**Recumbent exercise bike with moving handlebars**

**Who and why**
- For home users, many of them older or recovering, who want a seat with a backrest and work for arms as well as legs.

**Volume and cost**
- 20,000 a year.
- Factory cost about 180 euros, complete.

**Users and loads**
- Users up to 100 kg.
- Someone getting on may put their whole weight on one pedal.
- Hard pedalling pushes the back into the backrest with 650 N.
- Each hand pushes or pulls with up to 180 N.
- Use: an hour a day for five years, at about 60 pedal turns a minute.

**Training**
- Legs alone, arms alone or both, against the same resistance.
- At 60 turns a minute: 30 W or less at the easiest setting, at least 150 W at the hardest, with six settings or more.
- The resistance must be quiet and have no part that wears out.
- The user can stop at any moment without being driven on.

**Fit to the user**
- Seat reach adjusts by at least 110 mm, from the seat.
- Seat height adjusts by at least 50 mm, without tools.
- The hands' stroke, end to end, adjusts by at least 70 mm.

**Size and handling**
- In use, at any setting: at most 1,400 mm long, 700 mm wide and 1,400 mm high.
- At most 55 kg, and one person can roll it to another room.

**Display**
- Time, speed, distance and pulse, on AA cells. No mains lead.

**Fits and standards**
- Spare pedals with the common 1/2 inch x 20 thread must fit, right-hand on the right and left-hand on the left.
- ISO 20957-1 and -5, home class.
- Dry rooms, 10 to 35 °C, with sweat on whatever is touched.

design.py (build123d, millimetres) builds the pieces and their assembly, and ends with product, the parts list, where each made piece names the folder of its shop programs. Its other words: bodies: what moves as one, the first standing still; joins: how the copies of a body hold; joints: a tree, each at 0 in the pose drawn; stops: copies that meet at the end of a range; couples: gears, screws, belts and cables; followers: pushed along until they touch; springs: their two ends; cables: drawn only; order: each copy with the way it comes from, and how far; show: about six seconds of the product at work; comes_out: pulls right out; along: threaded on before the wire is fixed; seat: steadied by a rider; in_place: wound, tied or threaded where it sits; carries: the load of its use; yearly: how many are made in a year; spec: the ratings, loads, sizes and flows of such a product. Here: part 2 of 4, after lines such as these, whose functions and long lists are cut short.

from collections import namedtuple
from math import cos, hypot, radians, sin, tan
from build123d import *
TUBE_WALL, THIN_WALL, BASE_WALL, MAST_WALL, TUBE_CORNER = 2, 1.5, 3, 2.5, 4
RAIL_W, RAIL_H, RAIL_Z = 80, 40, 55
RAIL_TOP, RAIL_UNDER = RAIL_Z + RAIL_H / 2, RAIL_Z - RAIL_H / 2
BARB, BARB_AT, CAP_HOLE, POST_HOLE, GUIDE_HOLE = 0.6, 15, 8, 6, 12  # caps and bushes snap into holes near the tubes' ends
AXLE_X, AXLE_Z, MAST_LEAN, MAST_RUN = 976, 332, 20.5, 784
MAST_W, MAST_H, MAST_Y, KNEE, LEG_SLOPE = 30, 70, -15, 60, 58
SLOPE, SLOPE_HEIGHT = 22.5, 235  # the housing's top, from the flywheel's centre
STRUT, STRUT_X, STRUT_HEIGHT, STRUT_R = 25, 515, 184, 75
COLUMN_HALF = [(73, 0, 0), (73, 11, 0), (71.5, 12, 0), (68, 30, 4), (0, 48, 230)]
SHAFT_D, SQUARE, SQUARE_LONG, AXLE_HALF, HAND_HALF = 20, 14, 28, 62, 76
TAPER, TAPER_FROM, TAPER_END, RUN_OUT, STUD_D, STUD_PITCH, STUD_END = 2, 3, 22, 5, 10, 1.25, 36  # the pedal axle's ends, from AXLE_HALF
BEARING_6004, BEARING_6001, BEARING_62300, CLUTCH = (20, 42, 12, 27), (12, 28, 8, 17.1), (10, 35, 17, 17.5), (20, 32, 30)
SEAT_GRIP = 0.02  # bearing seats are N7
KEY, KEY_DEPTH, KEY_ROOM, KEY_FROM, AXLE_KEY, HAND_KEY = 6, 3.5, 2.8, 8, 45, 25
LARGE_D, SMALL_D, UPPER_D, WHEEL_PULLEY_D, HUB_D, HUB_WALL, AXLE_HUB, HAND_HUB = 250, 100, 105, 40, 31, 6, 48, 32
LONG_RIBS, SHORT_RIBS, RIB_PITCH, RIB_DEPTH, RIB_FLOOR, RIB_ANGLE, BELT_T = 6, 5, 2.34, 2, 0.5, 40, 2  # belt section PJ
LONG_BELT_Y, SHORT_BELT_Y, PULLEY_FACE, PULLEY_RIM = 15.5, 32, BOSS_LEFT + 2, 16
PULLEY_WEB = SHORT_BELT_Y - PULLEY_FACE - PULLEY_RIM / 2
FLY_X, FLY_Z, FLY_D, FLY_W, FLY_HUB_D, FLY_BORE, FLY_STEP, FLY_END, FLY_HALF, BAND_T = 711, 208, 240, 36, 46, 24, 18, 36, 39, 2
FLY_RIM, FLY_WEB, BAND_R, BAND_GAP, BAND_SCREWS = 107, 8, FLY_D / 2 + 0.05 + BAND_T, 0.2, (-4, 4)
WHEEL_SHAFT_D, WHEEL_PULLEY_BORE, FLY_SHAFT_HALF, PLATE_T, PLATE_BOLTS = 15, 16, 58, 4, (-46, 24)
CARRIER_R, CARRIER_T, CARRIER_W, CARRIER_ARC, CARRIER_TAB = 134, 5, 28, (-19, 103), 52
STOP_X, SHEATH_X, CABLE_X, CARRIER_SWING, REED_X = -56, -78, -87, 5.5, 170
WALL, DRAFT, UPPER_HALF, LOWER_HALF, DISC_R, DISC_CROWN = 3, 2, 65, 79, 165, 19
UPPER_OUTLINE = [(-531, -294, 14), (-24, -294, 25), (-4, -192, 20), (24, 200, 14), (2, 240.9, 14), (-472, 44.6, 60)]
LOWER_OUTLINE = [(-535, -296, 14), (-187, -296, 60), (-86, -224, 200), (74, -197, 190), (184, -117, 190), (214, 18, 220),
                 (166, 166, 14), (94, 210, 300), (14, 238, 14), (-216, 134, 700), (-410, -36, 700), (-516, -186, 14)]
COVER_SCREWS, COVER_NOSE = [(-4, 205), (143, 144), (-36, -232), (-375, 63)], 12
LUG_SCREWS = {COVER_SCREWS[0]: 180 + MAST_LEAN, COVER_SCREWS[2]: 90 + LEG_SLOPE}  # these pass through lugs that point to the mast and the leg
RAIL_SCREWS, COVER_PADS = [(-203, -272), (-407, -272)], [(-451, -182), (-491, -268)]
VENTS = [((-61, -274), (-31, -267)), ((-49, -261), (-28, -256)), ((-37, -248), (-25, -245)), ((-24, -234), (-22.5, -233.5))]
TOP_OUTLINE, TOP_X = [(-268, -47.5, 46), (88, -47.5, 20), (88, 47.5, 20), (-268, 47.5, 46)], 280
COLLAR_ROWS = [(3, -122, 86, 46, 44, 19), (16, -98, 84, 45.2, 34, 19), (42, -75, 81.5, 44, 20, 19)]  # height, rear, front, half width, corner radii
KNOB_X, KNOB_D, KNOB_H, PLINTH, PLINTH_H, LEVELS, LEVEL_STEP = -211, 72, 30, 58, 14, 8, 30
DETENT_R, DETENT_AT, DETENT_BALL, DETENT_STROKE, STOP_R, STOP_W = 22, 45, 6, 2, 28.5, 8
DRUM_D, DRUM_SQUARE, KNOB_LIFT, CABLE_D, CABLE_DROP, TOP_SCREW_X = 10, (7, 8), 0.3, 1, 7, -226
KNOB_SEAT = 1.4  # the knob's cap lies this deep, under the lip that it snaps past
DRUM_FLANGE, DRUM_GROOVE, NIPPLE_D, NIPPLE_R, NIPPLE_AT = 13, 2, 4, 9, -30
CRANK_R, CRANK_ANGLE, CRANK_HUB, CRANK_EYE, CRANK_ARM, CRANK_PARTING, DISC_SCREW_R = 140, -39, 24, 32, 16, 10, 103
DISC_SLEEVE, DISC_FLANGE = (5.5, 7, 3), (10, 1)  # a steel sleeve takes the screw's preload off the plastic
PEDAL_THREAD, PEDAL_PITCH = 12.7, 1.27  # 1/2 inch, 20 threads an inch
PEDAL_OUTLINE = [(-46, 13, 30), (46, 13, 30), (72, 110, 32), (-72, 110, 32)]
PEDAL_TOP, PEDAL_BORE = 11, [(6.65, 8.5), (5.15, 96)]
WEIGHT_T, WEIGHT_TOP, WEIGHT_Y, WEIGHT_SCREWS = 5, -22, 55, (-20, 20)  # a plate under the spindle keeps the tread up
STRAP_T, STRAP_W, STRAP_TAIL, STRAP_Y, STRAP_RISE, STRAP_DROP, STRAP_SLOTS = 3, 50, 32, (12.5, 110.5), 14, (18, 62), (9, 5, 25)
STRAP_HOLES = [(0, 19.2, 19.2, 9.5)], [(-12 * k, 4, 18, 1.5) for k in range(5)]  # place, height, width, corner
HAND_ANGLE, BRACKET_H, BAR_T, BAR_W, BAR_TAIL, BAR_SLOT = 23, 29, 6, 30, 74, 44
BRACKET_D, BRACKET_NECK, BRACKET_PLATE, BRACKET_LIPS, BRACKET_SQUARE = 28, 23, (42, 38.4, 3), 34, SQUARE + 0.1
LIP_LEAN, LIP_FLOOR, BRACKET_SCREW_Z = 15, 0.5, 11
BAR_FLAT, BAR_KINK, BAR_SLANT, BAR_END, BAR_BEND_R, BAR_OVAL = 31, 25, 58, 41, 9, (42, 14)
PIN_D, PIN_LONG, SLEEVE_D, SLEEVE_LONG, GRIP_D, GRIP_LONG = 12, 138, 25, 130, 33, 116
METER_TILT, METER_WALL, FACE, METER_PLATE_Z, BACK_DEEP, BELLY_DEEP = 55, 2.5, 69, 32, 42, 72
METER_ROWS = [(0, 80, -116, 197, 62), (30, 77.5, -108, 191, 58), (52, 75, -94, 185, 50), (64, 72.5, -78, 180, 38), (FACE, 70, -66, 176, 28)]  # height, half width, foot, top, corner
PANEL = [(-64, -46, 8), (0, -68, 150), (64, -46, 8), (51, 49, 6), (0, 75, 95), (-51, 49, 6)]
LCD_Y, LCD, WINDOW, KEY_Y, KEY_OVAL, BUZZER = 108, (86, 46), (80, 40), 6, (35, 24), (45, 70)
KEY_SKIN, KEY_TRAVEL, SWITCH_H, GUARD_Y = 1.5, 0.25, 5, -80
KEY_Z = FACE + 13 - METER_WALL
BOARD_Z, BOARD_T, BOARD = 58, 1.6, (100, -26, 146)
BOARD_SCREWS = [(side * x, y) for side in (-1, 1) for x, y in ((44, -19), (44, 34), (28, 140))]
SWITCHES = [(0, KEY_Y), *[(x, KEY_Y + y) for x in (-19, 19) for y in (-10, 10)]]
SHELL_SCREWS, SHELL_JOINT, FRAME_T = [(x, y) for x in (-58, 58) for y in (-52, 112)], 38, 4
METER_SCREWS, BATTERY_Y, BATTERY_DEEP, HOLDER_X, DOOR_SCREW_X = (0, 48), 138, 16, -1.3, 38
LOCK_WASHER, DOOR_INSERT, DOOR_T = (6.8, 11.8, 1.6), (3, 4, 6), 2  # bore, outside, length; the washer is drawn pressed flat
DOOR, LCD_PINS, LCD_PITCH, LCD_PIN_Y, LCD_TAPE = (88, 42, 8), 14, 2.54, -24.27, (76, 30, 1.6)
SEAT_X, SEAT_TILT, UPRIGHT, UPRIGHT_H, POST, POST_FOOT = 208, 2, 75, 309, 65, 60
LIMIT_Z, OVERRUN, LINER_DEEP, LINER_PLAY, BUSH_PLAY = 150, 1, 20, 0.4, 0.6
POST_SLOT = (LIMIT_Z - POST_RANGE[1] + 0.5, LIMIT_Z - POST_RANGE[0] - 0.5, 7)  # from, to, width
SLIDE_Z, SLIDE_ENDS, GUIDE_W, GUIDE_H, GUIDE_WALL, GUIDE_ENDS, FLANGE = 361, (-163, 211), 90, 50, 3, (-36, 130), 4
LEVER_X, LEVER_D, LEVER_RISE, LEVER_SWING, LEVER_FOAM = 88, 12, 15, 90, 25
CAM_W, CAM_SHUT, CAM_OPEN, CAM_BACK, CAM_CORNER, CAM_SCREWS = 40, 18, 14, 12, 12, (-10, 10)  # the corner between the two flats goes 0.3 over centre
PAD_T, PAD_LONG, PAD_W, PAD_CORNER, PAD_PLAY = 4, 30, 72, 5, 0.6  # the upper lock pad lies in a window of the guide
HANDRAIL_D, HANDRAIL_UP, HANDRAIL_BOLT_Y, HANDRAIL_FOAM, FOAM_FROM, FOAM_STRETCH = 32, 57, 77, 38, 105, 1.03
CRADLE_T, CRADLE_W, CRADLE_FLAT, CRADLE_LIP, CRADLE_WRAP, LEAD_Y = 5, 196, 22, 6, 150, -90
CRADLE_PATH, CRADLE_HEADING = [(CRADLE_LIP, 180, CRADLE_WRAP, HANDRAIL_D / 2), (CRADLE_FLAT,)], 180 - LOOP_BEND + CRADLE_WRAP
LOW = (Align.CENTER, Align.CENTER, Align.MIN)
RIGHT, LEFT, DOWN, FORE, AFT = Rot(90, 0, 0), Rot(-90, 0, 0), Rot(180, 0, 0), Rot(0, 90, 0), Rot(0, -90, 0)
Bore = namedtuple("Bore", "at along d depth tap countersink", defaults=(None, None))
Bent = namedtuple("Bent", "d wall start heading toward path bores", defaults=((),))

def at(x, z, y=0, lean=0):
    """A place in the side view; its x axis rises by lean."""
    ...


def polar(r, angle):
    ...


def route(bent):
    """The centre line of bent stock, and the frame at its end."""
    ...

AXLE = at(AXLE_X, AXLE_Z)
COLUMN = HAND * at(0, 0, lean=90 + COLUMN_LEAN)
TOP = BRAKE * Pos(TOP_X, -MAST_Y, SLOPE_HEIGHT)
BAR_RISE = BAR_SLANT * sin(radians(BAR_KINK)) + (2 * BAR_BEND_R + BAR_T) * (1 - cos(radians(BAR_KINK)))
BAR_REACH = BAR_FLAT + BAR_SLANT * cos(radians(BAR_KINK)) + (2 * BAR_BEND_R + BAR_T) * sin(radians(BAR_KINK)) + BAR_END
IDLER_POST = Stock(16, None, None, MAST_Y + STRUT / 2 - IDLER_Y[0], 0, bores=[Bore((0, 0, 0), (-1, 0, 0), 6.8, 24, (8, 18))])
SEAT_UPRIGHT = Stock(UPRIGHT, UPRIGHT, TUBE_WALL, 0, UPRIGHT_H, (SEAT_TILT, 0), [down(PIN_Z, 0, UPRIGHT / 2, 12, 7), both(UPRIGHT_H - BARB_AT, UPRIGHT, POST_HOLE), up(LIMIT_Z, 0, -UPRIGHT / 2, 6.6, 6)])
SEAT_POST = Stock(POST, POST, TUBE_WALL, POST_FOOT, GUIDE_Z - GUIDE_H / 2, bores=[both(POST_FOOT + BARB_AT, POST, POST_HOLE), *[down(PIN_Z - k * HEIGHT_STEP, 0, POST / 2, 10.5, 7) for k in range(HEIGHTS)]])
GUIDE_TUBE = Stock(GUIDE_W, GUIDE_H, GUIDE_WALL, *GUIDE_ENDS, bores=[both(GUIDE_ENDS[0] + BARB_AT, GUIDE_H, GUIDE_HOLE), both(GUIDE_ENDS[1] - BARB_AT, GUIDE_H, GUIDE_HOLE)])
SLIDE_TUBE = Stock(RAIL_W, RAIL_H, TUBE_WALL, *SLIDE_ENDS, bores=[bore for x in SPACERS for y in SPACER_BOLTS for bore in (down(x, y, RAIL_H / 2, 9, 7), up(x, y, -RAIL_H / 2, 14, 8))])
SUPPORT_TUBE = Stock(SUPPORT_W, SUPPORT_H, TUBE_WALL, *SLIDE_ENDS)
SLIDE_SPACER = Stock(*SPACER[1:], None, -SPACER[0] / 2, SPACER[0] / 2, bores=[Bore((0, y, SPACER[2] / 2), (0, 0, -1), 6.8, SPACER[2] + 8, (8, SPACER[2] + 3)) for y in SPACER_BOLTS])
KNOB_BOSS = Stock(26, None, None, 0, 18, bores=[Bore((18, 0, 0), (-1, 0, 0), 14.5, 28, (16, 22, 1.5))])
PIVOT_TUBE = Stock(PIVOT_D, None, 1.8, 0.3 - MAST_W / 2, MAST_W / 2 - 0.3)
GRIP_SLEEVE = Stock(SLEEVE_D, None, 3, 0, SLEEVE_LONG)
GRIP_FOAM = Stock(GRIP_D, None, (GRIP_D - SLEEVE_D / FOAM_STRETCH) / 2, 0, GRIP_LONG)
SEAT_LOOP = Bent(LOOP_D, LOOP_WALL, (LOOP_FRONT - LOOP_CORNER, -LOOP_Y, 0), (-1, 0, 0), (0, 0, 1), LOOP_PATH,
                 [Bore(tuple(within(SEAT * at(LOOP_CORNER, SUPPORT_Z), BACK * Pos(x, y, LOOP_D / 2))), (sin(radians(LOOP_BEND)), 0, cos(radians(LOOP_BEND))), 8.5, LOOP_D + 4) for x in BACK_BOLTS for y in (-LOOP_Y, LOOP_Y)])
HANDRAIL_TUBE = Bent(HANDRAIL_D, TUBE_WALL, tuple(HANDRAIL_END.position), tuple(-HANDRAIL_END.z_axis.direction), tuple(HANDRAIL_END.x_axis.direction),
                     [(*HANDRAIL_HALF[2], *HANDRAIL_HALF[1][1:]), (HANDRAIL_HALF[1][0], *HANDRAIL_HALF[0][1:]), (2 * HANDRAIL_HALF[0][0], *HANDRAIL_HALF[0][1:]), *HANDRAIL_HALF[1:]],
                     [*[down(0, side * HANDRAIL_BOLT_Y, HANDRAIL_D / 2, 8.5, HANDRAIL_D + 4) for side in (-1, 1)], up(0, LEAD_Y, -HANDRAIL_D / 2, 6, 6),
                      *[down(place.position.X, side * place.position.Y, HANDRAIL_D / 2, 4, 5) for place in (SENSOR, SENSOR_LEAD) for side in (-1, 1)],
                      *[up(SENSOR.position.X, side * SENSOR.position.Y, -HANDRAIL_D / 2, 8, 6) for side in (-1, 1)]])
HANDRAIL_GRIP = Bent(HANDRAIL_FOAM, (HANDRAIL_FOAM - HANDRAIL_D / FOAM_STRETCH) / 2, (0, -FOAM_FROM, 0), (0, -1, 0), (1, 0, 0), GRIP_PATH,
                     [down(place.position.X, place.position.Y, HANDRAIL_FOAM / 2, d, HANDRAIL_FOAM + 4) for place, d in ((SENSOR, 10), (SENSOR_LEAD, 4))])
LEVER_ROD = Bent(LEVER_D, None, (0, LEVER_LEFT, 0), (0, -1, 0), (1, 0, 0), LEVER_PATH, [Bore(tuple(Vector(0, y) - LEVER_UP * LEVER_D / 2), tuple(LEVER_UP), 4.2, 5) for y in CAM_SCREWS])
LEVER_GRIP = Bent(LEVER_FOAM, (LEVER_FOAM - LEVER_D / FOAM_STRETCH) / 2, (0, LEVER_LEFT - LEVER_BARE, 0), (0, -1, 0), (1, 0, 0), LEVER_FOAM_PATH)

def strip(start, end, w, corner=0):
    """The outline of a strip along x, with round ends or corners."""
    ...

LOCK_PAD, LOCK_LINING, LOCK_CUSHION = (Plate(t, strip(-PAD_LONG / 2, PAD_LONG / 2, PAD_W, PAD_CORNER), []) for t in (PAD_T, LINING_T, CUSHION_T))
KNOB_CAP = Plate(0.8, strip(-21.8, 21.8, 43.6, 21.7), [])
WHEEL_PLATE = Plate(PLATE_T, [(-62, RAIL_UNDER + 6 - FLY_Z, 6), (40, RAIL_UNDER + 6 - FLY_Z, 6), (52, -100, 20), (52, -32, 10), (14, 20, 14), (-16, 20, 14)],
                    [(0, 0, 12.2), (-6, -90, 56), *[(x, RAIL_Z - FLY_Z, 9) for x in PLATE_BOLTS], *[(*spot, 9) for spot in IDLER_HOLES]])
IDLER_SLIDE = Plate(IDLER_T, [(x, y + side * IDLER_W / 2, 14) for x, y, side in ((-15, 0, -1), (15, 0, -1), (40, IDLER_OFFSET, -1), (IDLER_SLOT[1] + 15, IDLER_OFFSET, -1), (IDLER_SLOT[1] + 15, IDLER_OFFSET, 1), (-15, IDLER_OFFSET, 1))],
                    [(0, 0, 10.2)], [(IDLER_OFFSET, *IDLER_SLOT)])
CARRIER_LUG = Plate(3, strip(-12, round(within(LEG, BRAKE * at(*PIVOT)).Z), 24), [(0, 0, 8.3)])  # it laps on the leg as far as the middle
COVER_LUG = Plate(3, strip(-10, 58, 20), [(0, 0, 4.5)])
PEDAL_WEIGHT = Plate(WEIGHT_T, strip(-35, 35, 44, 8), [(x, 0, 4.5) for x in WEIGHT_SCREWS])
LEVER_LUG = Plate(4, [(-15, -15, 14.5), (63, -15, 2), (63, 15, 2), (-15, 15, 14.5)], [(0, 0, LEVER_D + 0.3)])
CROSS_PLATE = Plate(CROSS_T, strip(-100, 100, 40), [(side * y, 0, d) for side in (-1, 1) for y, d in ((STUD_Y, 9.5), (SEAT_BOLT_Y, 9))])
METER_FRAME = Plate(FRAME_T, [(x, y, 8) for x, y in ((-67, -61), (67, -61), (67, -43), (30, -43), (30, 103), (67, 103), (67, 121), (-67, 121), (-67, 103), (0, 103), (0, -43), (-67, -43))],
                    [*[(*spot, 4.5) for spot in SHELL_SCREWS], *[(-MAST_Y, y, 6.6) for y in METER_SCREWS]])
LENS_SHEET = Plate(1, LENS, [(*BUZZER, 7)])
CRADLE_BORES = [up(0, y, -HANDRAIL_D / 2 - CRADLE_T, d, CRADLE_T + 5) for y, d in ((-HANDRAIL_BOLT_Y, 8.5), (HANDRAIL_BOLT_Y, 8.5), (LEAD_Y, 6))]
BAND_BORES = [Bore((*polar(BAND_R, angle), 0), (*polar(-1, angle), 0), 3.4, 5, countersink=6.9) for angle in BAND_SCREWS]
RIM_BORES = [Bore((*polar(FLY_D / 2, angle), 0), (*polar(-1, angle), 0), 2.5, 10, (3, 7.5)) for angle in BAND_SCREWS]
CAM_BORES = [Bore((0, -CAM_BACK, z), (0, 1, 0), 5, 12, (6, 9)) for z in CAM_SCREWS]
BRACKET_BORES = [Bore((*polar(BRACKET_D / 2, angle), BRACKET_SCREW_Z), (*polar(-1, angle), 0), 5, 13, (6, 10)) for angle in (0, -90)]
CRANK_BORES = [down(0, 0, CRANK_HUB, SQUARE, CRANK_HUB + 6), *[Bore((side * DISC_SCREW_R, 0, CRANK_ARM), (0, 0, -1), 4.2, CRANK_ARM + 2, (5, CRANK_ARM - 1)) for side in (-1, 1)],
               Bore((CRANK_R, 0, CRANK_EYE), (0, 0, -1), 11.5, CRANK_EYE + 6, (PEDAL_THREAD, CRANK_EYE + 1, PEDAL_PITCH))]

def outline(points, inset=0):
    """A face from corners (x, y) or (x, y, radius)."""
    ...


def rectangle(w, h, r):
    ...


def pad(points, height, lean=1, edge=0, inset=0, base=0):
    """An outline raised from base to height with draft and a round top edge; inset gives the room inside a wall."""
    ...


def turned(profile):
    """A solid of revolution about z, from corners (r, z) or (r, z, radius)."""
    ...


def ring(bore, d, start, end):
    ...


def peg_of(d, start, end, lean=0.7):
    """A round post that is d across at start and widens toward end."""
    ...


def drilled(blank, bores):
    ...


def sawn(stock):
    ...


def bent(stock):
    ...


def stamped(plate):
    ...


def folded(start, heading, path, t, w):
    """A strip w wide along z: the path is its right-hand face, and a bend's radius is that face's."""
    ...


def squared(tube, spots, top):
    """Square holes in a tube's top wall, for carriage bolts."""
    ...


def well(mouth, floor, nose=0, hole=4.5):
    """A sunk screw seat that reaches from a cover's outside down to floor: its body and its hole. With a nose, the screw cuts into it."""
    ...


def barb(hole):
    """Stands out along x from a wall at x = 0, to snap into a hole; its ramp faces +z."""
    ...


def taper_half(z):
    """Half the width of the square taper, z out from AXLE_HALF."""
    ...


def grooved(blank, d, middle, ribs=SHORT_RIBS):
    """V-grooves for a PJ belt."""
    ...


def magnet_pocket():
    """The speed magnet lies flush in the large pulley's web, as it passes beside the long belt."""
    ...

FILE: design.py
def pulley_blank(d, hub, large=0, stock=0):
    """A die-cast pulley, with or without the large rim; stock is left where it is cut. The hub's wall goes round the keyway at full thickness."""
    r, big, bore, boss, web, floor = d / 2, large / 2, SHAFT_D / 2 - stock / 2, HUB_D / 2, PULLEY_WEB, SHAFT_D / 2 + KEY_ROOM
    rim = [(big + stock, web), (big + 0.3 * stock, web + PULLEY_RIM), (big - 4.5, web + PULLEY_RIM), (big - 5.5, web + 3.5, 1.5)] if large else [(r + stock, web + 3.5)]
    with BuildPart() as blank:
        add(turned([(0, -stock), (boss, -stock), (boss + 0.5, web, 1.5), (r - 5.5, web, 1.5), (r - 4.5, 0), (r + 0.4 * stock, 0), (r + stock, web), *rim, (boss + 0.8, web + 3.5, 1.5), (boss, hub), (0, hub)]))
        if large:
            with PolarLocations((big + 10) / 2, 6):
                add(pad(rectangle(big - 18, 3.5, 1), web + 13, 2, base=web + 2))
            add(magnet_pocket(), mode=Mode.SUBTRACT)
        for turn, reach in ((Rot(), hub - web), (DOWN, web + stock)):
            add(Pos(0, 0, web) * turn * pad(strip(0, floor + HUB_WALL, KEY + 2 * HUB_WALL, HUB_WALL), reach, 1))
            if stock:
                add(Pos(0, 0, web) * turn * Pos(0, 0, reach) * DOWN * pad(strip(0, floor - stock, KEY - 2 * stock, 1.2), reach, 1.5), mode=Mode.SUBTRACT)  # the keyway is cored undersize
        add(turned([(0, -stock), (bore, -stock), *[(bore - stock, web)] * bool(stock), (bore, hub), (0, hub)]), mode=Mode.SUBTRACT)
    return blank.part

def keyed(blank, hub):
    with BuildPart() as pulley:
        add(blank)
        Box(SHAFT_D / 2 + KEY_ROOM, KEY, 3 * hub, align=(Align.MIN, Align.CENTER, Align.CENTER), mode=Mode.SUBTRACT)
    return pulley.part


def make_drive_pulley():
    """The small and the large pulley in one casting"""
    small = grooved(pulley_blank(SMALL_D, AXLE_HUB, LARGE_D), SMALL_D, LONG_BELT_Y - PULLEY_FACE, LONG_RIBS)
    return keyed(grooved(small, LARGE_D, SHORT_BELT_Y - PULLEY_FACE), AXLE_HUB)


def make_upper_pulley():
    return keyed(grooved(pulley_blank(UPPER_D, HAND_HUB), UPPER_D, LONG_BELT_Y - PULLEY_FACE, LONG_RIBS), HAND_HUB)


def flywheel_blank(stock=0):
    r, w, hub, near, far = FLY_D / 2 + stock, FLY_W / 2, FLY_HUB_D / 2, -FLY_HALF - MAST_Y - stock, FLY_END + stock
    lean, web = stock / 4, FLY_WEB / 2
    return turned([(0, near), (hub - 1.5, near), (hub - 0.8, -web, 4), (FLY_RIM - 1, -web, 4), (FLY_RIM, -w), (r, -w), *[(r + lean, 0)] * bool(stock), (r, w), (FLY_RIM, w), (FLY_RIM - 1, web, 4),
                   (hub + 3, web, 4), (hub + 2.5, FLY_STEP), *([(hub + 2, far)] if stock else [(hub, FLY_STEP), (hub, far)]), (0, far)])


def make_flywheel():
    """It runs on a ball bearing and, at the other end, on the roller clutch."""
    near = -FLY_HALF - MAST_Y
    with BuildPart() as wheel:
        add(flywheel_blank())
        for d, start, end in ((FLY_BORE, near, FLY_END), (BEARING_6001[1] - SEAT_GRIP, near, near + BEARING_6001[2]), (CLUTCH[1] - SEAT_GRIP, FLY_END - CLUTCH[2], FLY_END)):
            add(ring(0, d, start, end), mode=Mode.SUBTRACT)
    return drilled(wheel.part, RIM_BORES)


SLEEVE_ENDS = (FLY_END + MAST_Y - CLUTCH[2], FLY_END + MAST_Y + 1)


def make_wheel_pulley():
    """Its sleeve drives the flywheel through the roller clutch, so the cranks can stop while the flywheel runs on."""
    (start, end), floor = SLEEVE_ENDS, FLY_HALF - BEARING_6001[2]
    bore, sleeve, seat, r = WHEEL_PULLEY_BORE / 2, (CLUTCH[0] + SEAT_GRIP) / 2, (BEARING_6001[1] - SEAT_GRIP) / 2, WHEEL_PULLEY_D / 2
    return grooved(turned([(bore, start), (sleeve - 0.5, start), (sleeve, start + 1), (sleeve, end), (r, end), (r, FLY_HALF), (seat + 0.5, FLY_HALF), (seat, FLY_HALF - 0.5),
                           (seat, floor), (FLY_BORE / 2, floor), (FLY_BORE / 2, floor - 1), (bore, floor - 1)]), WHEEL_PULLEY_D, SHORT_BELT_Y)

def make_brake_band():
    with BuildPart() as band:
        with BuildSketch(Plane.XZ.rotated((0, 0, BAND_GAP / 2))):
            with Locations((BAND_R - BAND_T / 2, 0)):
                Rectangle(BAND_T, FLY_W)
        revolve(axis=Axis.Z, revolution_arc=360 - BAND_GAP)
    return drilled(band.part, BAND_BORES)


def make_wheel_shaft():
    half = [(0, FLY_SHAFT_HALF), (5, FLY_SHAFT_HALF), (6, FLY_SHAFT_HALF - 1), (6, FLY_HALF - BEARING_6001[2]), (WHEEL_SHAFT_D / 2, FLY_HALF - BEARING_6001[2])]
    return turned([*half, *[(r, -z) for r, z in reversed(half)]])


def make_wheel_plate():
    return stamped(WHEEL_PLATE)


def make_idler_slide():
    return stamped(IDLER_SLIDE)


def make_idler_post():
    return sawn(IDLER_POST)


def make_carrier_lug():
    return stamped(CARRIER_LUG)


def make_pivot_tube():
    return sawn(PIVOT_TUBE)

CARRIER_PATH = [(4, 0, CARRIER_ARC[1] - CARRIER_ARC[0], CARRIER_R + CARRIER_T), (CARRIER_T, 180, CARRIER_ARC[1] - 90, 8 * CARRIER_T), (CARRIER_TAB,)]
CARRIER_SLOT = (STOP_X + 0.5, STOP_X - 17, 7)  # from, to, width
CARRIER_START = tuple(p - q for p, q in zip(polar(CARRIER_R + CARRIER_T, CARRIER_ARC[0]), polar(4, CARRIER_ARC[0] + 90)))
TAB_END = route(Bent(0, 0, (*CARRIER_START, 0), (*polar(1, CARRIER_ARC[0] + 90), 0), (*polar(-1, CARRIER_ARC[0]), 0), CARRIER_PATH))[1].position


def make_magnet_carrier():
    with BuildPart() as carrier:
        add(folded(CARRIER_START, CARRIER_ARC[0] + 90, CARRIER_PATH, CARRIER_T, CARRIER_W))
        with BuildSketch(Plane.XZ.offset(-TAB_END.Y)):
            SlotCenterPoint((sum(CARRIER_SLOT[:2]) / 2, 0), (CARRIER_SLOT[0], 0), CARRIER_SLOT[2])
            with Locations((CABLE_X, 0)):
                Circle(CARRIER_T / 2)
        extrude(amount=CARRIER_T + 1, both=True, mode=Mode.SUBTRACT)
    return carrier.part


def make_crank():
    with BuildPart() as forging:
        add(crank_blank())
        add(pad(rectangle(2 * taper_half(0), 2 * taper_half(0), 0), CRANK_HUB, TAPER), mode=Mode.SUBTRACT)
    return drilled(forging.part, CRANK_BORES)


def crank_blank():
    arm = [(-DISC_SCREW_R - 10, -8, 7), (0, -14, 100), (CRANK_R, -10, 7), (CRANK_R, 10, 7), (0, 14, 100), (-DISC_SCREW_R - 10, 8, 7)]
    with BuildPart() as forging:
        with Locations(Pos(0, 0, CRANK_PARTING), Pos(0, 0, CRANK_PARTING) * DOWN):
            add(pad(arm, CRANK_ARM - CRANK_PARTING, 6, 2))
        for x, r, low, high in ((0, 19, TAPER_FROM + 1, CRANK_HUB), (CRANK_R, 14, 2, CRANK_EYE)):
            with Locations((x, 0, 0)):
                add(turned([(0, low), (r - 0.11 * (CRANK_PARTING - low), low, 2), (r, CRANK_PARTING), (r - 0.11 * (high - CRANK_PARTING), high, 2), (0, high)]))
    return forging.part


SPINDLE = [(0, -14), (PEDAL_THREAD / 2 - 1, -14), (PEDAL_THREAD / 2, -13), (PEDAL_THREAD / 2, 0), (11, 0), (11, 8), (PEDAL_BORE[0][0] - 0.15, 8), (PEDAL_BORE[1][0] - 0.15, PEDAL_BORE[1][1]), (5, 101), (0, 101)]
SPINDLE_GROOVE, SPINDLE_FLATS = (8, PEDAL_BORE[1][1] + 0.3, PEDAL_BORE[1][1] + 1.35), 19


def make_spindle():
    with BuildPart() as spindle:
        add(turned(SPINDLE))
        with BuildSketch():
            RegularPolygon(SPINDLE_FLATS / 2, 6, major_radius=False)
        extrude(amount=120, both=True, mode=Mode.INTERSECT)
        add(ring(SPINDLE_GROOVE[0], 14, *SPINDLE_GROOVE[1:]), mode=Mode.SUBTRACT)
    return spindle.part


def pedal_bore(past=0):
    (wide, start), (narrow, end) = PEDAL_BORE
    return LEFT * turned([(0, start - past), (wide + 0.016 * past, start - past), (narrow, end), (0, end)])


def pedal_channel():
    """Cores the tread out above the barrel."""
    return Pos(0, 56, PEDAL_TOP + 2) * DOWN * pad(rectangle(13.4, 74, 2), PEDAL_TOP)


def pedal_blank():
    start, end, outer = PEDAL_BORE[0][1], PEDAL_BORE[1][1], STRAP_Y[1]
    with BuildPart() as button:  # the oval head that the strap is buttoned over
        with Locations(Pos(0, outer + STRAP_T + 2.3), Pos(0, outer + STRAP_T + 2.3) * DOWN):
            add(pad(rectangle(30, 3.6, 0), 40, 0.7))
        with BuildSketch(Plane.XZ.offset(-outer)):
            with Locations((0, -11)):
                SlotOverall(52, 30.2, rotation=90)
        extrude(amount=-10, mode=Mode.INTERSECT)
    with BuildPart() as pedal:
        add(pad(PEDAL_OUTLINE, PEDAL_TOP, 3, 3))
        add(pad(PEDAL_OUTLINE, 6, 3).mirror(Plane.XY))
        add(pad(PEDAL_OUTLINE, PEDAL_TOP, 1, inset=WALL, base=-7), mode=Mode.SUBTRACT)
        with BuildSketch(Plane.XY.offset(PEDAL_TOP)):
            with GridLocations(7, 0, 15, 1):
                Rectangle(3, 300)
            add(outline(PEDAL_OUTLINE, 6), mode=Mode.INTERSECT)
        extrude(amount=1.5)  # tread
        for y in (39.5, 84.5):
            add(Pos(0, y, PEDAL_TOP - 1) * DOWN * pad(rectangle(150, 2.2, 0), 15) & pad(PEDAL_OUTLINE, PEDAL_TOP + 1, 0, inset=1.5, base=-6))  # cross ribs
        with Locations((0, 62, PEDAL_TOP)):
            with GridLocations(63, 9, 2, 7):
                Cylinder(1.7, 7, mode=Mode.SUBTRACT)  # drain holes
        with BuildSketch(Plane.XZ.offset(-start)):
            Circle(9)
        extrude(amount=start - 15)
        with BuildSketch(Plane.XZ.offset(-15)):
            add(outline([(-9, -9.3, 9), (9, -9.3, 9), (9.6, 9), (-9.6, 9)]))
        extrude(amount=15 - end)  # barrel
        add(pedal_channel() - LEFT * ring(0, 17, 0, end), mode=Mode.SUBTRACT)
        with Locations((0, outer + 1.5, 0)):
            Box(17, 6, 3)
        add(button.part)
        with Locations([(0, WEIGHT_Y + y, 0) for y in WEIGHT_SCREWS]):  # bosses under the barrel, for the weight's screws
            add(peg_of(9, WEIGHT_TOP, -5))
            add(ring(0, 3.3, WEIGHT_TOP - 1, -10), mode=Mode.SUBTRACT)
    return pedal.part


def make_pedal():
    return pedal_blank() - pedal_bore()


def make_pedal_weight():
    """Turns a free pedal tread up."""
    return stamped(PEDAL_WEIGHT)


def make_strap():
    """x along the spindle, y up; the arch is wide and slotted, the tails are narrow."""
    r, centre = (STRAP_Y[1] - STRAP_Y[0]) / 2, Pos(sum(STRAP_Y) / 2, STRAP_RISE)
    spread, width, slots_from = STRAP_SLOTS
    with BuildPart() as arch:
        for w, spots, start, mode in ((STRAP_W, [0], 0, Mode.ADD), (width, [-spread, spread], slots_from, Mode.SUBTRACT)):
            with BuildSketch(Plane.XZ.rotated((0, 0, start))):
                with Locations([(r + STRAP_T / 2, z) for z in spots]):
                    Rectangle(STRAP_T, w)
            revolve(axis=Axis.Z, revolution_arc=180 - 2 * start, mode=mode)
    with BuildPart() as strap:
        add(centre * arch.part)
        for x, drop, holes in zip((STRAP_Y[0] - STRAP_T, STRAP_Y[1]), STRAP_DROP, STRAP_HOLES):
            with BuildSketch(Plane.YZ.offset(x)):
                add(outline([(STRAP_RISE, -STRAP_TAIL / 2), (STRAP_RISE, STRAP_TAIL / 2), (-drop, STRAP_TAIL / 2, 5), (-drop, -STRAP_TAIL / 2, 5)]))
                for y, *hole in holes:
                    with Locations((y, 0)):
                        RectangleRounded(*hole, mode=Mode.SUBTRACT)
            extrude(amount=STRAP_T)
    return strap.part


# Hand cranks
def bracket_blank():
    way = BAR_W + 2 * (BRACKET_LIPS - BRACKET_H) * tan(radians(LIP_LEAN))
    with BuildPart() as bracket:
        Cylinder(BRACKET_D / 2, BRACKET_NECK, align=LOW)
        with BuildSketch(Plane.XY.offset(BRACKET_NECK)):
            RectangleRounded(*BRACKET_PLATE)
        extrude(amount=BRACKET_LIPS - BRACKET_NECK)
        add(Pos(0, 0, BRACKET_LIPS) * DOWN * pad(rectangle(50, way, 0), BRACKET_LIPS - BRACKET_H + LIP_FLOOR, LIP_LEAN), mode=Mode.SUBTRACT)  # the bar wedges between the lips
        Box(BRACKET_SQUARE, BRACKET_SQUARE, 3 * BRACKET_H, mode=Mode.SUBTRACT)
    return bracket.part


def make_crank_bracket():
    """Two set screws press the shaft's square into one corner of the hole."""
    return drilled(bracket_blank(), BRACKET_BORES)


BAR_PATH = [(BAR_TAIL + BAR_FLAT, 0, BAR_KINK, BAR_BEND_R + BAR_T), (BAR_SLANT, 180, BAR_KINK, BAR_BEND_R), (BAR_END + BAR_W / 2,)]


def make_hand_crank():
    with BuildPart() as bar:
        add(RIGHT * folded((-BAR_TAIL, 0), 0, BAR_PATH, BAR_T, BAR_W))
        with BuildSketch(Plane.XY.offset(-1)):
            add(outline(strip(-BAR_TAIL, BAR_REACH + BAR_W / 2, BAR_W)))
            with Locations((-BAR_SLOT / 2, 0)):
                SlotCenterToCenter(BAR_SLOT, 8.4, mode=Mode.SUBTRACT)
            with Locations((BAR_REACH, 0)):
                Circle(PIN_D / 2 + 0.1, mode=Mode.SUBTRACT)
        extrude(amount=60, mode=Mode.INTERSECT)
        with BuildSketch(Plane(at((BAR_FLAT + BAR_REACH - BAR_END) / 2, (BAR_RISE + BAR_T) / 2, lean=BAR_KINK))):
            Ellipse(BAR_OVAL[0] / 2, BAR_OVAL[1] / 2)
        extrude(amount=BAR_T, both=True, mode=Mode.SUBTRACT)
    return bar.part


GRIP_PIN, PIN_GROOVE = [(0, -BAR_T - 4), (9.5, -BAR_T - 4), (10, -BAR_T - 3.5), (10, -BAR_T), (PIN_D / 2, -BAR_T), (PIN_D / 2, PIN_LONG - 0.5), (PIN_D / 2 - 0.5, PIN_LONG), (0, PIN_LONG)], (11.5, SLEEVE_LONG + 4.8, SLEEVE_LONG + 5.9)


def make_grip_pin():
    with BuildPart() as pin:
        add(turned(GRIP_PIN))
        add(ring(PIN_GROOVE[0], 14, *PIN_GROOVE[1:]), mode=Mode.SUBTRACT)
    return pin.part


def make_grip_bush():
    r = SLEEVE_D / 2 - GRIP_SLEEVE.wall - 0.22
    return turned([(PIN_D / 2 + 0.12, -2), (12, -2), (12, 0), (r, 0), (r, 7.5), (r - 0.5, 8), (PIN_D / 2 + 0.24, 8)])


def make_grip_sleeve():
    return sawn(GRIP_SLEEVE)


def make_grip_foam():
    return sawn(GRIP_FOAM)


def make_handle_knob():
    r = SLEEVE_D / 2
    return turned([(r - 0.2, 0), (r + 3.2, 0), (r + 3.4, 18), (21, 20, 4), (27, 28, 8), (27.5, 34), (26.5, 44, 8), (20, 53, 3), (2, 53), (2.4, 24), (r - 0.5, 24)])


# Covers
def cover_body(inset=0):
    """The right cover's outside or, inset, the room in it."""
    return pad(UPPER_OUTLINE, UPPER_HALF, DRAFT, 10, inset) + pad(LOWER_OUTLINE, LOWER_HALF, DRAFT, 8, inset)


def cover_notches():
    """Openings at the parting for the base tube and under the top cover."""
    top = (AXLE * RIGHT).inverse() * TOP
    return [pad([(-600, -340), (20, -340), (20, RAIL_TOP - AXLE_Z + 1), (-600, RAIL_TOP - AXLE_Z + 1)], RAIL_W / 2 + 0.5, base=-1),
            top * pad([(-260, -36, 35), (-90, -41.5, 200), (77, -42, 14), (78.5, 0, 0), (77, 42, 14), (-90, 41.5, 200), (-260, 36, 35)], 5, 0, base=-8)]


def cover_wells(nose):
    seats = [((x, y), well((UPPER_HALF if y < -200 or x < -300 else LOWER_HALF) - 1, COVER_LUG.t if nose and (x, y) in LUG_SCREWS else 0, nose)) for x, y in COVER_SCREWS]
    seats += [(spot, well(LOWER_HALF - 1, RAIL_W / 2, hole=5.5)) for spot in RAIL_SCREWS]
    return [[Pos(*spot) * shape for shape in shapes] for spot, shapes in seats]


def cover(nose):
    rear = UPPER_OUTLINE[-1][:2], UPPER_OUTLINE[0][:2]
    panel = Plane((*rear[0], 0), x_dir=Vector(rear[1]) - Vector(rear[0]), z_dir=(0, 0, 1))
    with BuildPart() as shell:
        add(cover_body())
        add(panel * pad([(92, -1.4), (166, -1.4), (166, 6), (92, 6)], 52, DRAFT))  # raised panel on the rear face
        add(cover_body(WALL), mode=Mode.SUBTRACT)
        with Locations([(*spot, LOWER_HALF) for spot in COVER_PADS]):
            Cone(14, 13.5, 1.2, align=LOW)
        with BuildSketch(Plane.XY.offset(UPPER_HALF)):
            for start, end in VENTS:
                SlotCenterPoint((Vector(start) + Vector(end)) / 2, end, 5)
        extrude(amount=-2 * WALL, mode=Mode.SUBTRACT)
        add(ring(0, 2 * DISC_R + 32, LOWER_HALF - 5, LOWER_HALF + 1), mode=Mode.SUBTRACT)
        add(Pos(0, 0, LOWER_HALF) * turned([(DISC_R + 21, -1), (DISC_R + 7, 5, 5), (DISC_R + 2, 5), (DISC_R + 2, 2), (DISC_R + 6.4, 2), (DISC_R + 17, -WALL), (DISC_R + 21, -WALL)]))
        add(cover_notches(), mode=Mode.SUBTRACT)
        for body, hole in cover_wells(nose):
            add(body)
            add(hole, mode=Mode.SUBTRACT)
    return shell.part


def make_right_cover():
    return cover(0)


def make_left_cover():
    return mirror(cover(COVER_NOSE), Plane.XY)


def dome(inset=0, lift=0):
    """The crank cover's crown."""
    radius = (DISC_R ** 2 + (DISC_CROWN - 4) ** 2) / (2 * (DISC_CROWN - 4))
    with BuildPart() as crown:
        with BuildSketch(Plane.XZ):
            with BuildLine():
                arc = RadiusArc((0, DISC_CROWN + lift - inset), (DISC_R - inset - 0.2, 4 + lift - 0.8 * inset), radius)
                Polyline(arc @ 1, (DISC_R - inset, 0), (0, 0), arc @ 0)
            make_face()
        revolve(axis=Axis.Z)
    return crown.part


def disc_body(inset=0):
    shield = [(-175, -84, 8), (10, -94, 380), (175, -10, 6), (175, 10, 6), (10, 94, 380), (-175, 84, 8)]
    return dome(inset) + (dome(inset, 5) & pad(shield, 30, 10, inset=inset) & peg_of(2 * (DISC_R - 2.5 - inset), 30, 0, 2))


def make_crank_cover():
    with BuildPart() as disc:
        add(disc_body())
        add(disc_body(2.5), mode=Mode.SUBTRACT)
        floor = AXLE_HALF + CRANK_ARM - LOWER_HALF
        with Locations((-DISC_SCREW_R, 0), (DISC_SCREW_R, 0)):
            add(peg_of(15.5, floor, DISC_CROWN - 2))
            add(peg_of(11, floor + DISC_SLEEVE[2], 30) + ring(0, DISC_SLEEVE[1] + 0.2, floor, 10), mode=Mode.SUBTRACT)
        with Locations((CRANK_R, 0)):
            add(peg_of(26, 0, 30, 1), mode=Mode.SUBTRACT)
    return disc.part


def top_body(inset=0):
    with BuildPart() as body:
        for z, rear, front, half, rear_r, front_r in COLLAR_ROWS:
            with BuildSketch(Plane.XY.offset(z - inset * (z > 20))):
                x0, x1, y = rear + 1.3 * inset, front - inset, half - inset
                add(outline([(x0, -y, rear_r - inset), (x1, -y, front_r - inset), (x1, y, front_r - inset), (x0, y, rear_r - inset)]))
        loft()
        add(pad(TOP_OUTLINE, 6.5, 3, 3, inset))
        with Locations((KNOB_X, 0)):
            add(pad(rectangle(PLINTH, PLINTH, 4), PLINTH_H, 2, 0, inset, 1))
    return body.part


def column_way():
    """The column, with room round it, as the top cover sees it."""
    half = [(x + 0.7, y + 0.8, *r) for x, y, *r in (COLUMN_HALF[1], *COLUMN_HALF[3:])]
    quarter = [(-x, *rest) for x, *rest in half[-2::-1]]
    points = [*half, *quarter, *[(x, -y, *r) for x, y, *r in reversed([*half, *quarter])]]
    return TOP.inverse() * COLUMN * FORE * pad(points, -480, 0, base=-545)


def top_well():
    return [Pos(TOP_SCREW_X, MAST_Y) * shape for shape in well(PLINTH_H - 1, STRUT_HEIGHT + STRUT / 2 - SLOPE_HEIGHT)]


DETENT = Pos(KNOB_X, 0, PLINTH_H) * Pos(*polar(DETENT_R, DETENT_AT))
TOP_BORES = [Bore(tuple(DETENT.position), (0, 0, -1), 8.5, 22, (10, 18))]
CABLE_Y = -(DRUM_D + CABLE_D) / 2  # turned anticlockwise, the knob winds the cable in and eases the brake

def top_blank():
    with BuildPart() as top:
        add(top_body())
        add(top_body(2.5), mode=Mode.SUBTRACT)
        add(column_way(), mode=Mode.SUBTRACT)
        body, hole = top_well()
        add(body)
        add(hole, mode=Mode.SUBTRACT)
        for place, d, bore in (((KNOB_X, 0), 15, DRUM_D), (TOP_BORES[0].at[:2], 16, 7.9)):
            with Locations(place):
                add(peg_of(d, 0, PLINTH_H - 1))
                add(peg_of(bore, PLINTH_H + 1, -1), mode=Mode.SUBTRACT)
        with Locations(Pos(KNOB_X, 0, PLINTH_H) * Rot(0, 0, DETENT_AT + 90) * Pos(STOP_R, 0)):
            Box(3.5, STOP_W, 3, align=LOW)  # stops the knob at levels 1 and 8
        with Locations(Pos(KNOB_X - 36, CABLE_Y, 5) * DOWN):
            with GridLocations(0, 4.6, 1, 2):
                add(pad(rectangle(9, 3, 1), CABLE_DROP + 9))  # a fork for the cable's sheath
    return top.part


def make_top_cover():
    return drilled(top_blank(), TOP_BORES)


def knob_well():
    return peg_of(8, DRUM_SQUARE[1] + 2.5, KNOB_H)


def make_tension_knob():
    r, (square, deep), seat = KNOB_D / 2, DRUM_SQUARE, KNOB_H - KNOB_SEAT
    notch = DETENT_BALL * (cos(radians(45)) - 0.5) + DETENT_STROKE - KNOB_LIFT
    with BuildPart() as knob:
        add(turned([(0, seat), (22, seat), (22, seat + KNOB_CAP.t), (21.5, seat + KNOB_CAP.t + 0.25), (22.2, KNOB_H), (r - 2, KNOB_H, 5), (r, 0), (r - 3.8, 0), (r - 5.4, KNOB_H - 3.2, 2), (0, KNOB_H - 3.8)]))
        with PolarLocations(r + 5, 16):
            Cone(6.5, 8, 18, align=LOW, mode=Mode.SUBTRACT)  # finger flutes
            with Locations((0, 0, 18)):
                Cone(8, 8.6, 14, align=LOW, mode=Mode.SUBTRACT)
        with Locations((28, 0, KNOB_H)):
            Cylinder(1.5, 1.6, mode=Mode.SUBTRACT)  # index dot
        add(turned([(DETENT_R - 1.2, 0), (DETENT_R + 1.2, 0), (DETENT_R + 1.5, KNOB_H - 2), (DETENT_R - 1.5, KNOB_H - 2)]))
        for level in range(LEVELS):
            with BuildSketch(Plane.YZ.rotated((0, 0, DETENT_AT - level * LEVEL_STEP)).offset(DETENT_R)):
                Polygon((-notch - 1, -1), (notch + 1, -1), (0, notch), align=None)
            extrude(amount=2, both=True, mode=Mode.SUBTRACT)
        for angle, side in ((0, 1), (-(LEVELS - 1) * LEVEL_STEP, -1)):
            with Locations(Rot(0, 0, DETENT_AT + 90 + angle) * Pos(STOP_R - 1.2, side * (STOP_W / 2 + 1.05), KNOB_H - 2) * DOWN):
                add(pad(rectangle(11.6, 2.5, 0.5), KNOB_H - 2, 0.5))
        add(peg_of(13.5, 0, KNOB_H - 2))
        add([pad(rectangle(square + 0.2, square + 0.2, 1), deep, 0.7), ring(0, 3.8, 0, deep + 3), knob_well()], mode=Mode.SUBTRACT)
    return knob.part


def make_knob_cap():
    return stamped(KNOB_CAP)


def drum_core():
    return peg_of(4.4, PLINTH_H - 3, -CABLE_DROP - 5)


def make_cable_drum():
    """The cable's barrel nipple stands in both flanges, and the wire winds in the groove between them."""
    r, (square, deep), shoulder = DRUM_D / 2, DRUM_SQUARE, PLINTH_H + KNOB_LIFT
    low, high, rim = -CABLE_DROP - DRUM_GROOVE / 2, -CABLE_DROP + DRUM_GROOVE / 2, DRUM_FLANGE
    with BuildPart() as drum:
        add(turned([(0, low - 2.5), (rim, low - 2.5), (rim, low), (r, low), (r, high), (rim, high), (rim, high + 2.5), (r + 1.8, high + 2.5), (r + 1.7, -0.2), (r, -0.2), (r - 0.2, shoulder), (0, shoulder)]))
        add(pad(rectangle(square, square, 1), shoulder + deep, 0.7, base=shoulder))
        add([drum_core(), ring(0, 2.8, 0, shoulder + deep)], mode=Mode.SUBTRACT)
        with PolarLocations(NIPPLE_R, 1, NIPPLE_AT):
            Cylinder(NIPPLE_D / 2 + 0.1, 30, mode=Mode.SUBTRACT)
            with Locations((0, 0, low)):
                Box(rim, CABLE_D + 0.4, 3, align=(Align.MIN, Align.CENTER, Align.MAX), mode=Mode.SUBTRACT)  # lets the wire into the groove
    return drum.part

# Meter
def meter_outline(half, foot, top, corner):
    return [(-half + 2, foot, corner), (half - 2, foot, corner), (half, top, half - 2), (-half, top, half - 2)]


def front_body(inset=0):
    with BuildPart() as body:
        for k, (z, half, foot, top, corner) in enumerate(METER_ROWS):
            with BuildSketch(Plane.XY.offset(z - inset * (0, 0.3, 0.55, 0.8, 1)[k])):
                sides = inset * (1, 1, 1, 0.9, 0.6)[k]
                add(outline(meter_outline(half - sides, foot + inset * (1, 0.95, 0.8, 0.6, 0.3)[k], top - sides, corner - sides)))
        loft()
        with BuildPart(mode=Mode.ADD):
            add(pad(PANEL, 90, 6, inset=inset, base=FACE - 4))
            with Locations(Pos(0, KEY_Y, FACE + 11 - 400) * FORE):
                Sphere(400 - inset, mode=Mode.INTERSECT)  # the keys stand on a crowned panel
        for z, grow in ((FACE + 6, 13), (FACE + 13, 3.5)):
            with BuildSketch(Plane.XY.offset(z - inset)):
                with Locations((0, KEY_Y)):
                    Ellipse(KEY_OVAL[0] + grow - inset / 2, KEY_OVAL[1] + grow - inset / 2)
        loft()
    return body.part


def shaft_way():
    return FORE * ring(0, BRACKET_D + 4, -100, 100)


def make_meter_front():
    rim = meter_outline(*METER_ROWS[-1][1:])
    with BuildPart() as shell:
        add(front_body())
        with BuildSketch(Plane.XY.offset(FACE)):
            add(outline(rim, 1))
            add(outline(rim, 4), mode=Mode.SUBTRACT)
            with Locations((0, -138)):
                Rectangle(200, 200, mode=Mode.SUBTRACT)
        extrude(amount=1.2)  # bead round the face
        add(front_body(METER_WALL), mode=Mode.SUBTRACT)
        with BuildSketch(Plane.XY.offset(FACE + 10)):
            with Locations((0, KEY_Y)):
                Ellipse(KEY_OVAL[0] + 0.3, KEY_OVAL[1] + 0.3)
        extrude(amount=5, mode=Mode.SUBTRACT)
        with Locations(Pos(0, LCD_Y, FACE) * DOWN):
            add(pad(rectangle(WINDOW[0] + 5, WINDOW[1] + 5, 4), 3, 42), mode=Mode.SUBTRACT)
        with Locations((*BUZZER, FACE)):
            Cylinder(3, 8, mode=Mode.SUBTRACT)
        for spots, d, pilot, foot, grip in ((BOARD_SCREWS, 6, 2.3, BOARD_Z + BOARD_T, 6.8), (SHELL_SCREWS, 8.4, 3.3, SHELL_JOINT + FRAME_T, 14)):
            for x, y in spots:
                roof = FACE - 1 + (11 - hypot(x, y - KEY_Y) ** 2 / 800) * (abs(y) < 50)
                with Locations((x, y)):
                    add(peg_of(d, foot, roof))
                    add(turned([(0, foot), (pilot / 2, foot), (pilot / 2, foot + grip), (pilot / 2 - 0.25, roof - 1), (0, roof - 1)]), mode=Mode.SUBTRACT)
        add(Pos(0, GUARD_Y, FACE - 5) * DOWN * pad(rectangle(100, 2.4, 0), 44, 0.7) & front_body(1))  # keeps fingers from the belt
        add(shaft_way(), mode=Mode.SUBTRACT)
    return shell.part


def back_body(inset=0):
    """Drawn upside down: the rear shell's outside, or the room in it."""
    belly = [(-76, -114, 60), (76, -114, 60), (77, 64, 40), (-77, 64, 40)]
    pocket = Pos(0, BATTERY_Y, BACK_DEEP + 1) * DOWN * pad(rectangle(62 + 2 * inset, 36 + 2 * inset, 2 + inset), BATTERY_DEEP + 1 + inset)
    return pad(meter_outline(*METER_ROWS[0][1:]), BACK_DEEP, 9, 12, inset) + pad(belly, BELLY_DEEP, 3, 10, inset) - pocket


def back_notch():
    return pad([(-41.5, -130), (41.5, -130), (41.5, 44, 12), (-41.5, 44, 12)], BELLY_DEEP + 2, 0.6, base=-1)


def back_wells():
    return [[Pos(x, y) * shape for shape in well((BELLY_DEEP if y < 0 else BACK_DEEP) - 2.4, -SHELL_JOINT)] for x, y in SHELL_SCREWS]


def make_meter_back():
    with BuildPart() as shell:
        add(back_body())
        add(back_body(METER_WALL), mode=Mode.SUBTRACT)
        for body, hole in back_wells():
            add(body)
            add(hole, mode=Mode.SUBTRACT)
        foot = BACK_DEEP - DOOR_INSERT[2] - 2
        with Locations((0, BATTERY_Y)):
            with PolarLocations(DOOR_SCREW_X, 2):
                add(peg_of(2 * DOOR_INSERT[1], foot, BACK_DEEP - 1))
                add(Pos(-4, 0, BACK_DEEP - 1) * DOWN * pad(rectangle(4, 4, 0), BACK_DEEP - 1 - foot))  # ties the insert's boss to the battery pocket
                add(ring(0, DOOR_INSERT[1], foot, BACK_DEEP), mode=Mode.SUBTRACT)
        add(Pos(27.2, BATTERY_Y, BACK_DEEP - BATTERY_DEEP + 1) * DOWN * pad(rectangle(6.6, 10, 1), 5), mode=Mode.SUBTRACT)  # passes the battery plug; its leads stay beside the holder
        add([back_notch(), shaft_way()], mode=Mode.SUBTRACT)
    return shell.part


def make_battery_door():
    with BuildPart() as door:
        add(pad(rectangle(*DOOR), DOOR_T, 5, 1))
        with GridLocations(2 * DOOR_SCREW_X, 0, 2, 1):
            Cylinder(1.7, 6, mode=Mode.SUBTRACT)
    return door.part


def make_lens():
    return stamped(LENS_SHEET)


def key_body(inset=0):
    """The keypad's outside or, inset, the room in it."""
    foot = BOARD_Z + BOARD_T - KEY_Z
    with BuildPart() as body:
        for rows in (((foot, 2), (-inset, 1.6)), ((-inset, 0), (3 - inset, -0.1)), ((3 - inset, -1), (4.5 - inset, -1.1))):
            for z, grow in rows:
                with BuildSketch(Plane.XY.offset(z)):
                    Ellipse(KEY_OVAL[0] + grow - inset, KEY_OVAL[1] + grow - inset)
            loft()
    return body.part


def make_key():
    """A soft keypad: its skirt stands on the board, and its skin lets each plunger press one switch alone."""
    with BuildPart() as key:
        add(key_body())
        add(key_body(KEY_SKIN), mode=Mode.SUBTRACT)
        with Locations([(x, y - KEY_Y) for x, y in SWITCHES]):
            add(peg_of(6, BOARD_Z + BOARD_T + SWITCH_H - KEY_Z, 4))
    return key.part


def make_meter_frame():
    return stamped(METER_FRAME)


def make_board():
    with BuildPart() as board:
        with BuildSketch():
            with Locations((0, (BOARD[1] + BOARD[2]) / 2)):
                Rectangle(BOARD[0], BOARD[2] - BOARD[1])
            with Locations(BOARD_SCREWS):
                Circle(1.6, mode=Mode.SUBTRACT)
            with Locations((0, LCD_Y + LCD_PIN_Y)):
                with GridLocations(LCD_PITCH, 0, LCD_PINS, 1):
                    Circle(0.5, mode=Mode.SUBTRACT)
        extrude(amount=BOARD_T)
    return board.part


# Seat
def make_seat_upright():
    return sawn(SEAT_UPRIGHT)


def make_knob_boss():
    return sawn(KNOB_BOSS)


def liner(w, h, wall, bore_w, bore_h, hole, rim=0):
    """A flanged bush that snaps into a tube w by h; the flange stands out by rim."""
    taper, inside = 2 * LINER_DEEP * tan(radians(0.5)), 2 * wall + LINER_PLAY
    mouth = Pos(0, 0, LINER_DEEP) * DOWN
    with BuildPart() as bush:
        add(DOWN * pad(rectangle(w + 2 * rim, h + 2 * rim, TUBE_CORNER), FLANGE, 1, 1))
        add(pad(rectangle(w - inside, h - inside, TUBE_CORNER - wall + 0.5), LINER_DEEP, 0.5))
        add(mouth * pad(rectangle(bore_w + BUSH_PLAY + taper, bore_h + BUSH_PLAY + taper, 3), LINER_DEEP, 0.5), mode=Mode.SUBTRACT)
        add(pad(rectangle(bore_w + BUSH_PLAY + 0.1, bore_h + BUSH_PLAY + 0.1, 3), 0, 0.6, base=-FLANGE), mode=Mode.SUBTRACT)
        add(mouth * pad(rectangle(w - inside - 3, hole + 8, 0.5), LINER_DEEP, 0.5), mode=Mode.SUBTRACT)  # a thin wall behind each barb gives way
        with PolarLocations(w / 2 - wall, 2):
            add(Pos(0, 0, BARB_AT) * barb(hole))
        for side in (-1, 1):  # slits and grooves clear the tubes' weld seams
            add(mouth * Pos(0, side * (h - inside) / 2) * pad(rectangle(10, 8, 0), LINER_DEEP, 0.5), mode=Mode.SUBTRACT)
            if rim:
                add(Pos(0, side * (h / 2 + rim), -FLANGE) * pad(rectangle(10, 2, 0), FLANGE), mode=Mode.SUBTRACT)
    return bush.part


def make_post_cap():
    return liner(UPRIGHT, UPRIGHT, TUBE_WALL, POST, POST, POST_HOLE)


def make_post_glide():
    """Snaps into the post's foot and slides in the upright"""
    return liner(POST, POST, TUBE_WALL, POST - 10, POST - 10, POST_HOLE, (UPRIGHT - POST - LINER_PLAY) / 2 - TUBE_WALL)


def make_guide_bush():
    return liner(GUIDE_H, GUIDE_W, GUIDE_WALL, RAIL_H, RAIL_W, GUIDE_HOLE)


def make_seat_post():
    with BuildPart() as post:
        add(sawn(SEAT_POST))
        with BuildSketch(Plane.XY.offset(-POST / 2)):
            SlotCenterPoint((sum(POST_SLOT[:2]) / 2, 0), (POST_SLOT[0], 0), POST_SLOT[2])
        extrude(amount=4, mode=Mode.SUBTRACT)
    return post.part


def make_guide_tube():
    with BuildPart() as guide:
        add(sawn(GUIDE_TUBE))
        with BuildSketch(Plane.XY.offset(-GUIDE_H / 2)):
            with Locations((LEVER_X, 0)):
                RectangleRounded(PAD_LONG + PAD_PLAY, PAD_W + PAD_PLAY, PAD_CORNER)
        extrude(amount=4, mode=Mode.SUBTRACT)
    return guide.part


def make_lever_lug():
    return stamped(LEVER_LUG)


def make_lock_pad():
    return stamped(LOCK_PAD)


def make_lock_lining():
    return stamped(LOCK_LINING)


def make_lock_cushion():
    return stamped(LOCK_CUSHION)


CAM_LIP = PAD_LONG / 2 + 0.2
CAM_OUTLINE = [(-CAM_BACK, -CAM_BACK, 3), (6, -CAM_BACK, 3), (9, -20, 1), (CAM_OPEN + PAD_T, -20, 1), (CAM_OPEN + PAD_T, -CAM_LIP, 1), (CAM_OPEN, -CAM_LIP),
               (CAM_OPEN, CAM_SHUT, CAM_CORNER), (-CAM_BACK, CAM_SHUT, 1)]
CAM_BORE = LEVER_D + 0.2


def cam_blank():
    """Shut or open, a flat lies under the lock pad, so no load turns the cam; open, its lip meets the pad's edge."""
    with BuildPart() as cam:
        with BuildSketch():
            add(outline(CAM_OUTLINE))
            Circle(CAM_BORE / 2, mode=Mode.SUBTRACT)
        extrude(amount=CAM_W / 2, both=True)
    return cam.part


def make_cam_block():
    return drilled(cam_blank(), CAM_BORES)


def make_seat_lever():
    return bent(LEVER_ROD)


def make_lever_foam():
    return bent(LEVER_GRIP)


def make_slide_tube():
    return sawn(SLIDE_TUBE)


def make_support_tube():
    return sawn(SUPPORT_TUBE)


def make_slide_spacer():
    return sawn(SLIDE_SPACER)


def make_seat_loop():
    return bent(SEAT_LOOP)


def make_cross_plate():
    return stamped(CROSS_PLATE)


CRADLE_START = tuple(p - q for p, q in zip(polar(HANDRAIL_D / 2, CRADLE_HEADING + 90), polar(CRADLE_LIP, CRADLE_HEADING)))


def make_cradle():
    return drilled(RIGHT * folded(CRADLE_START, CRADLE_HEADING, CRADLE_PATH, CRADLE_T, CRADLE_W), CRADLE_BORES)


def make_handrail():
    return squared(bent(HANDRAIL_TUBE), [(0, -HANDRAIL_BOLT_Y), (0, HANDRAIL_BOLT_Y)], HANDRAIL_D / 2)


def make_handrail_foam():
    return bent(HANDRAIL_GRIP)
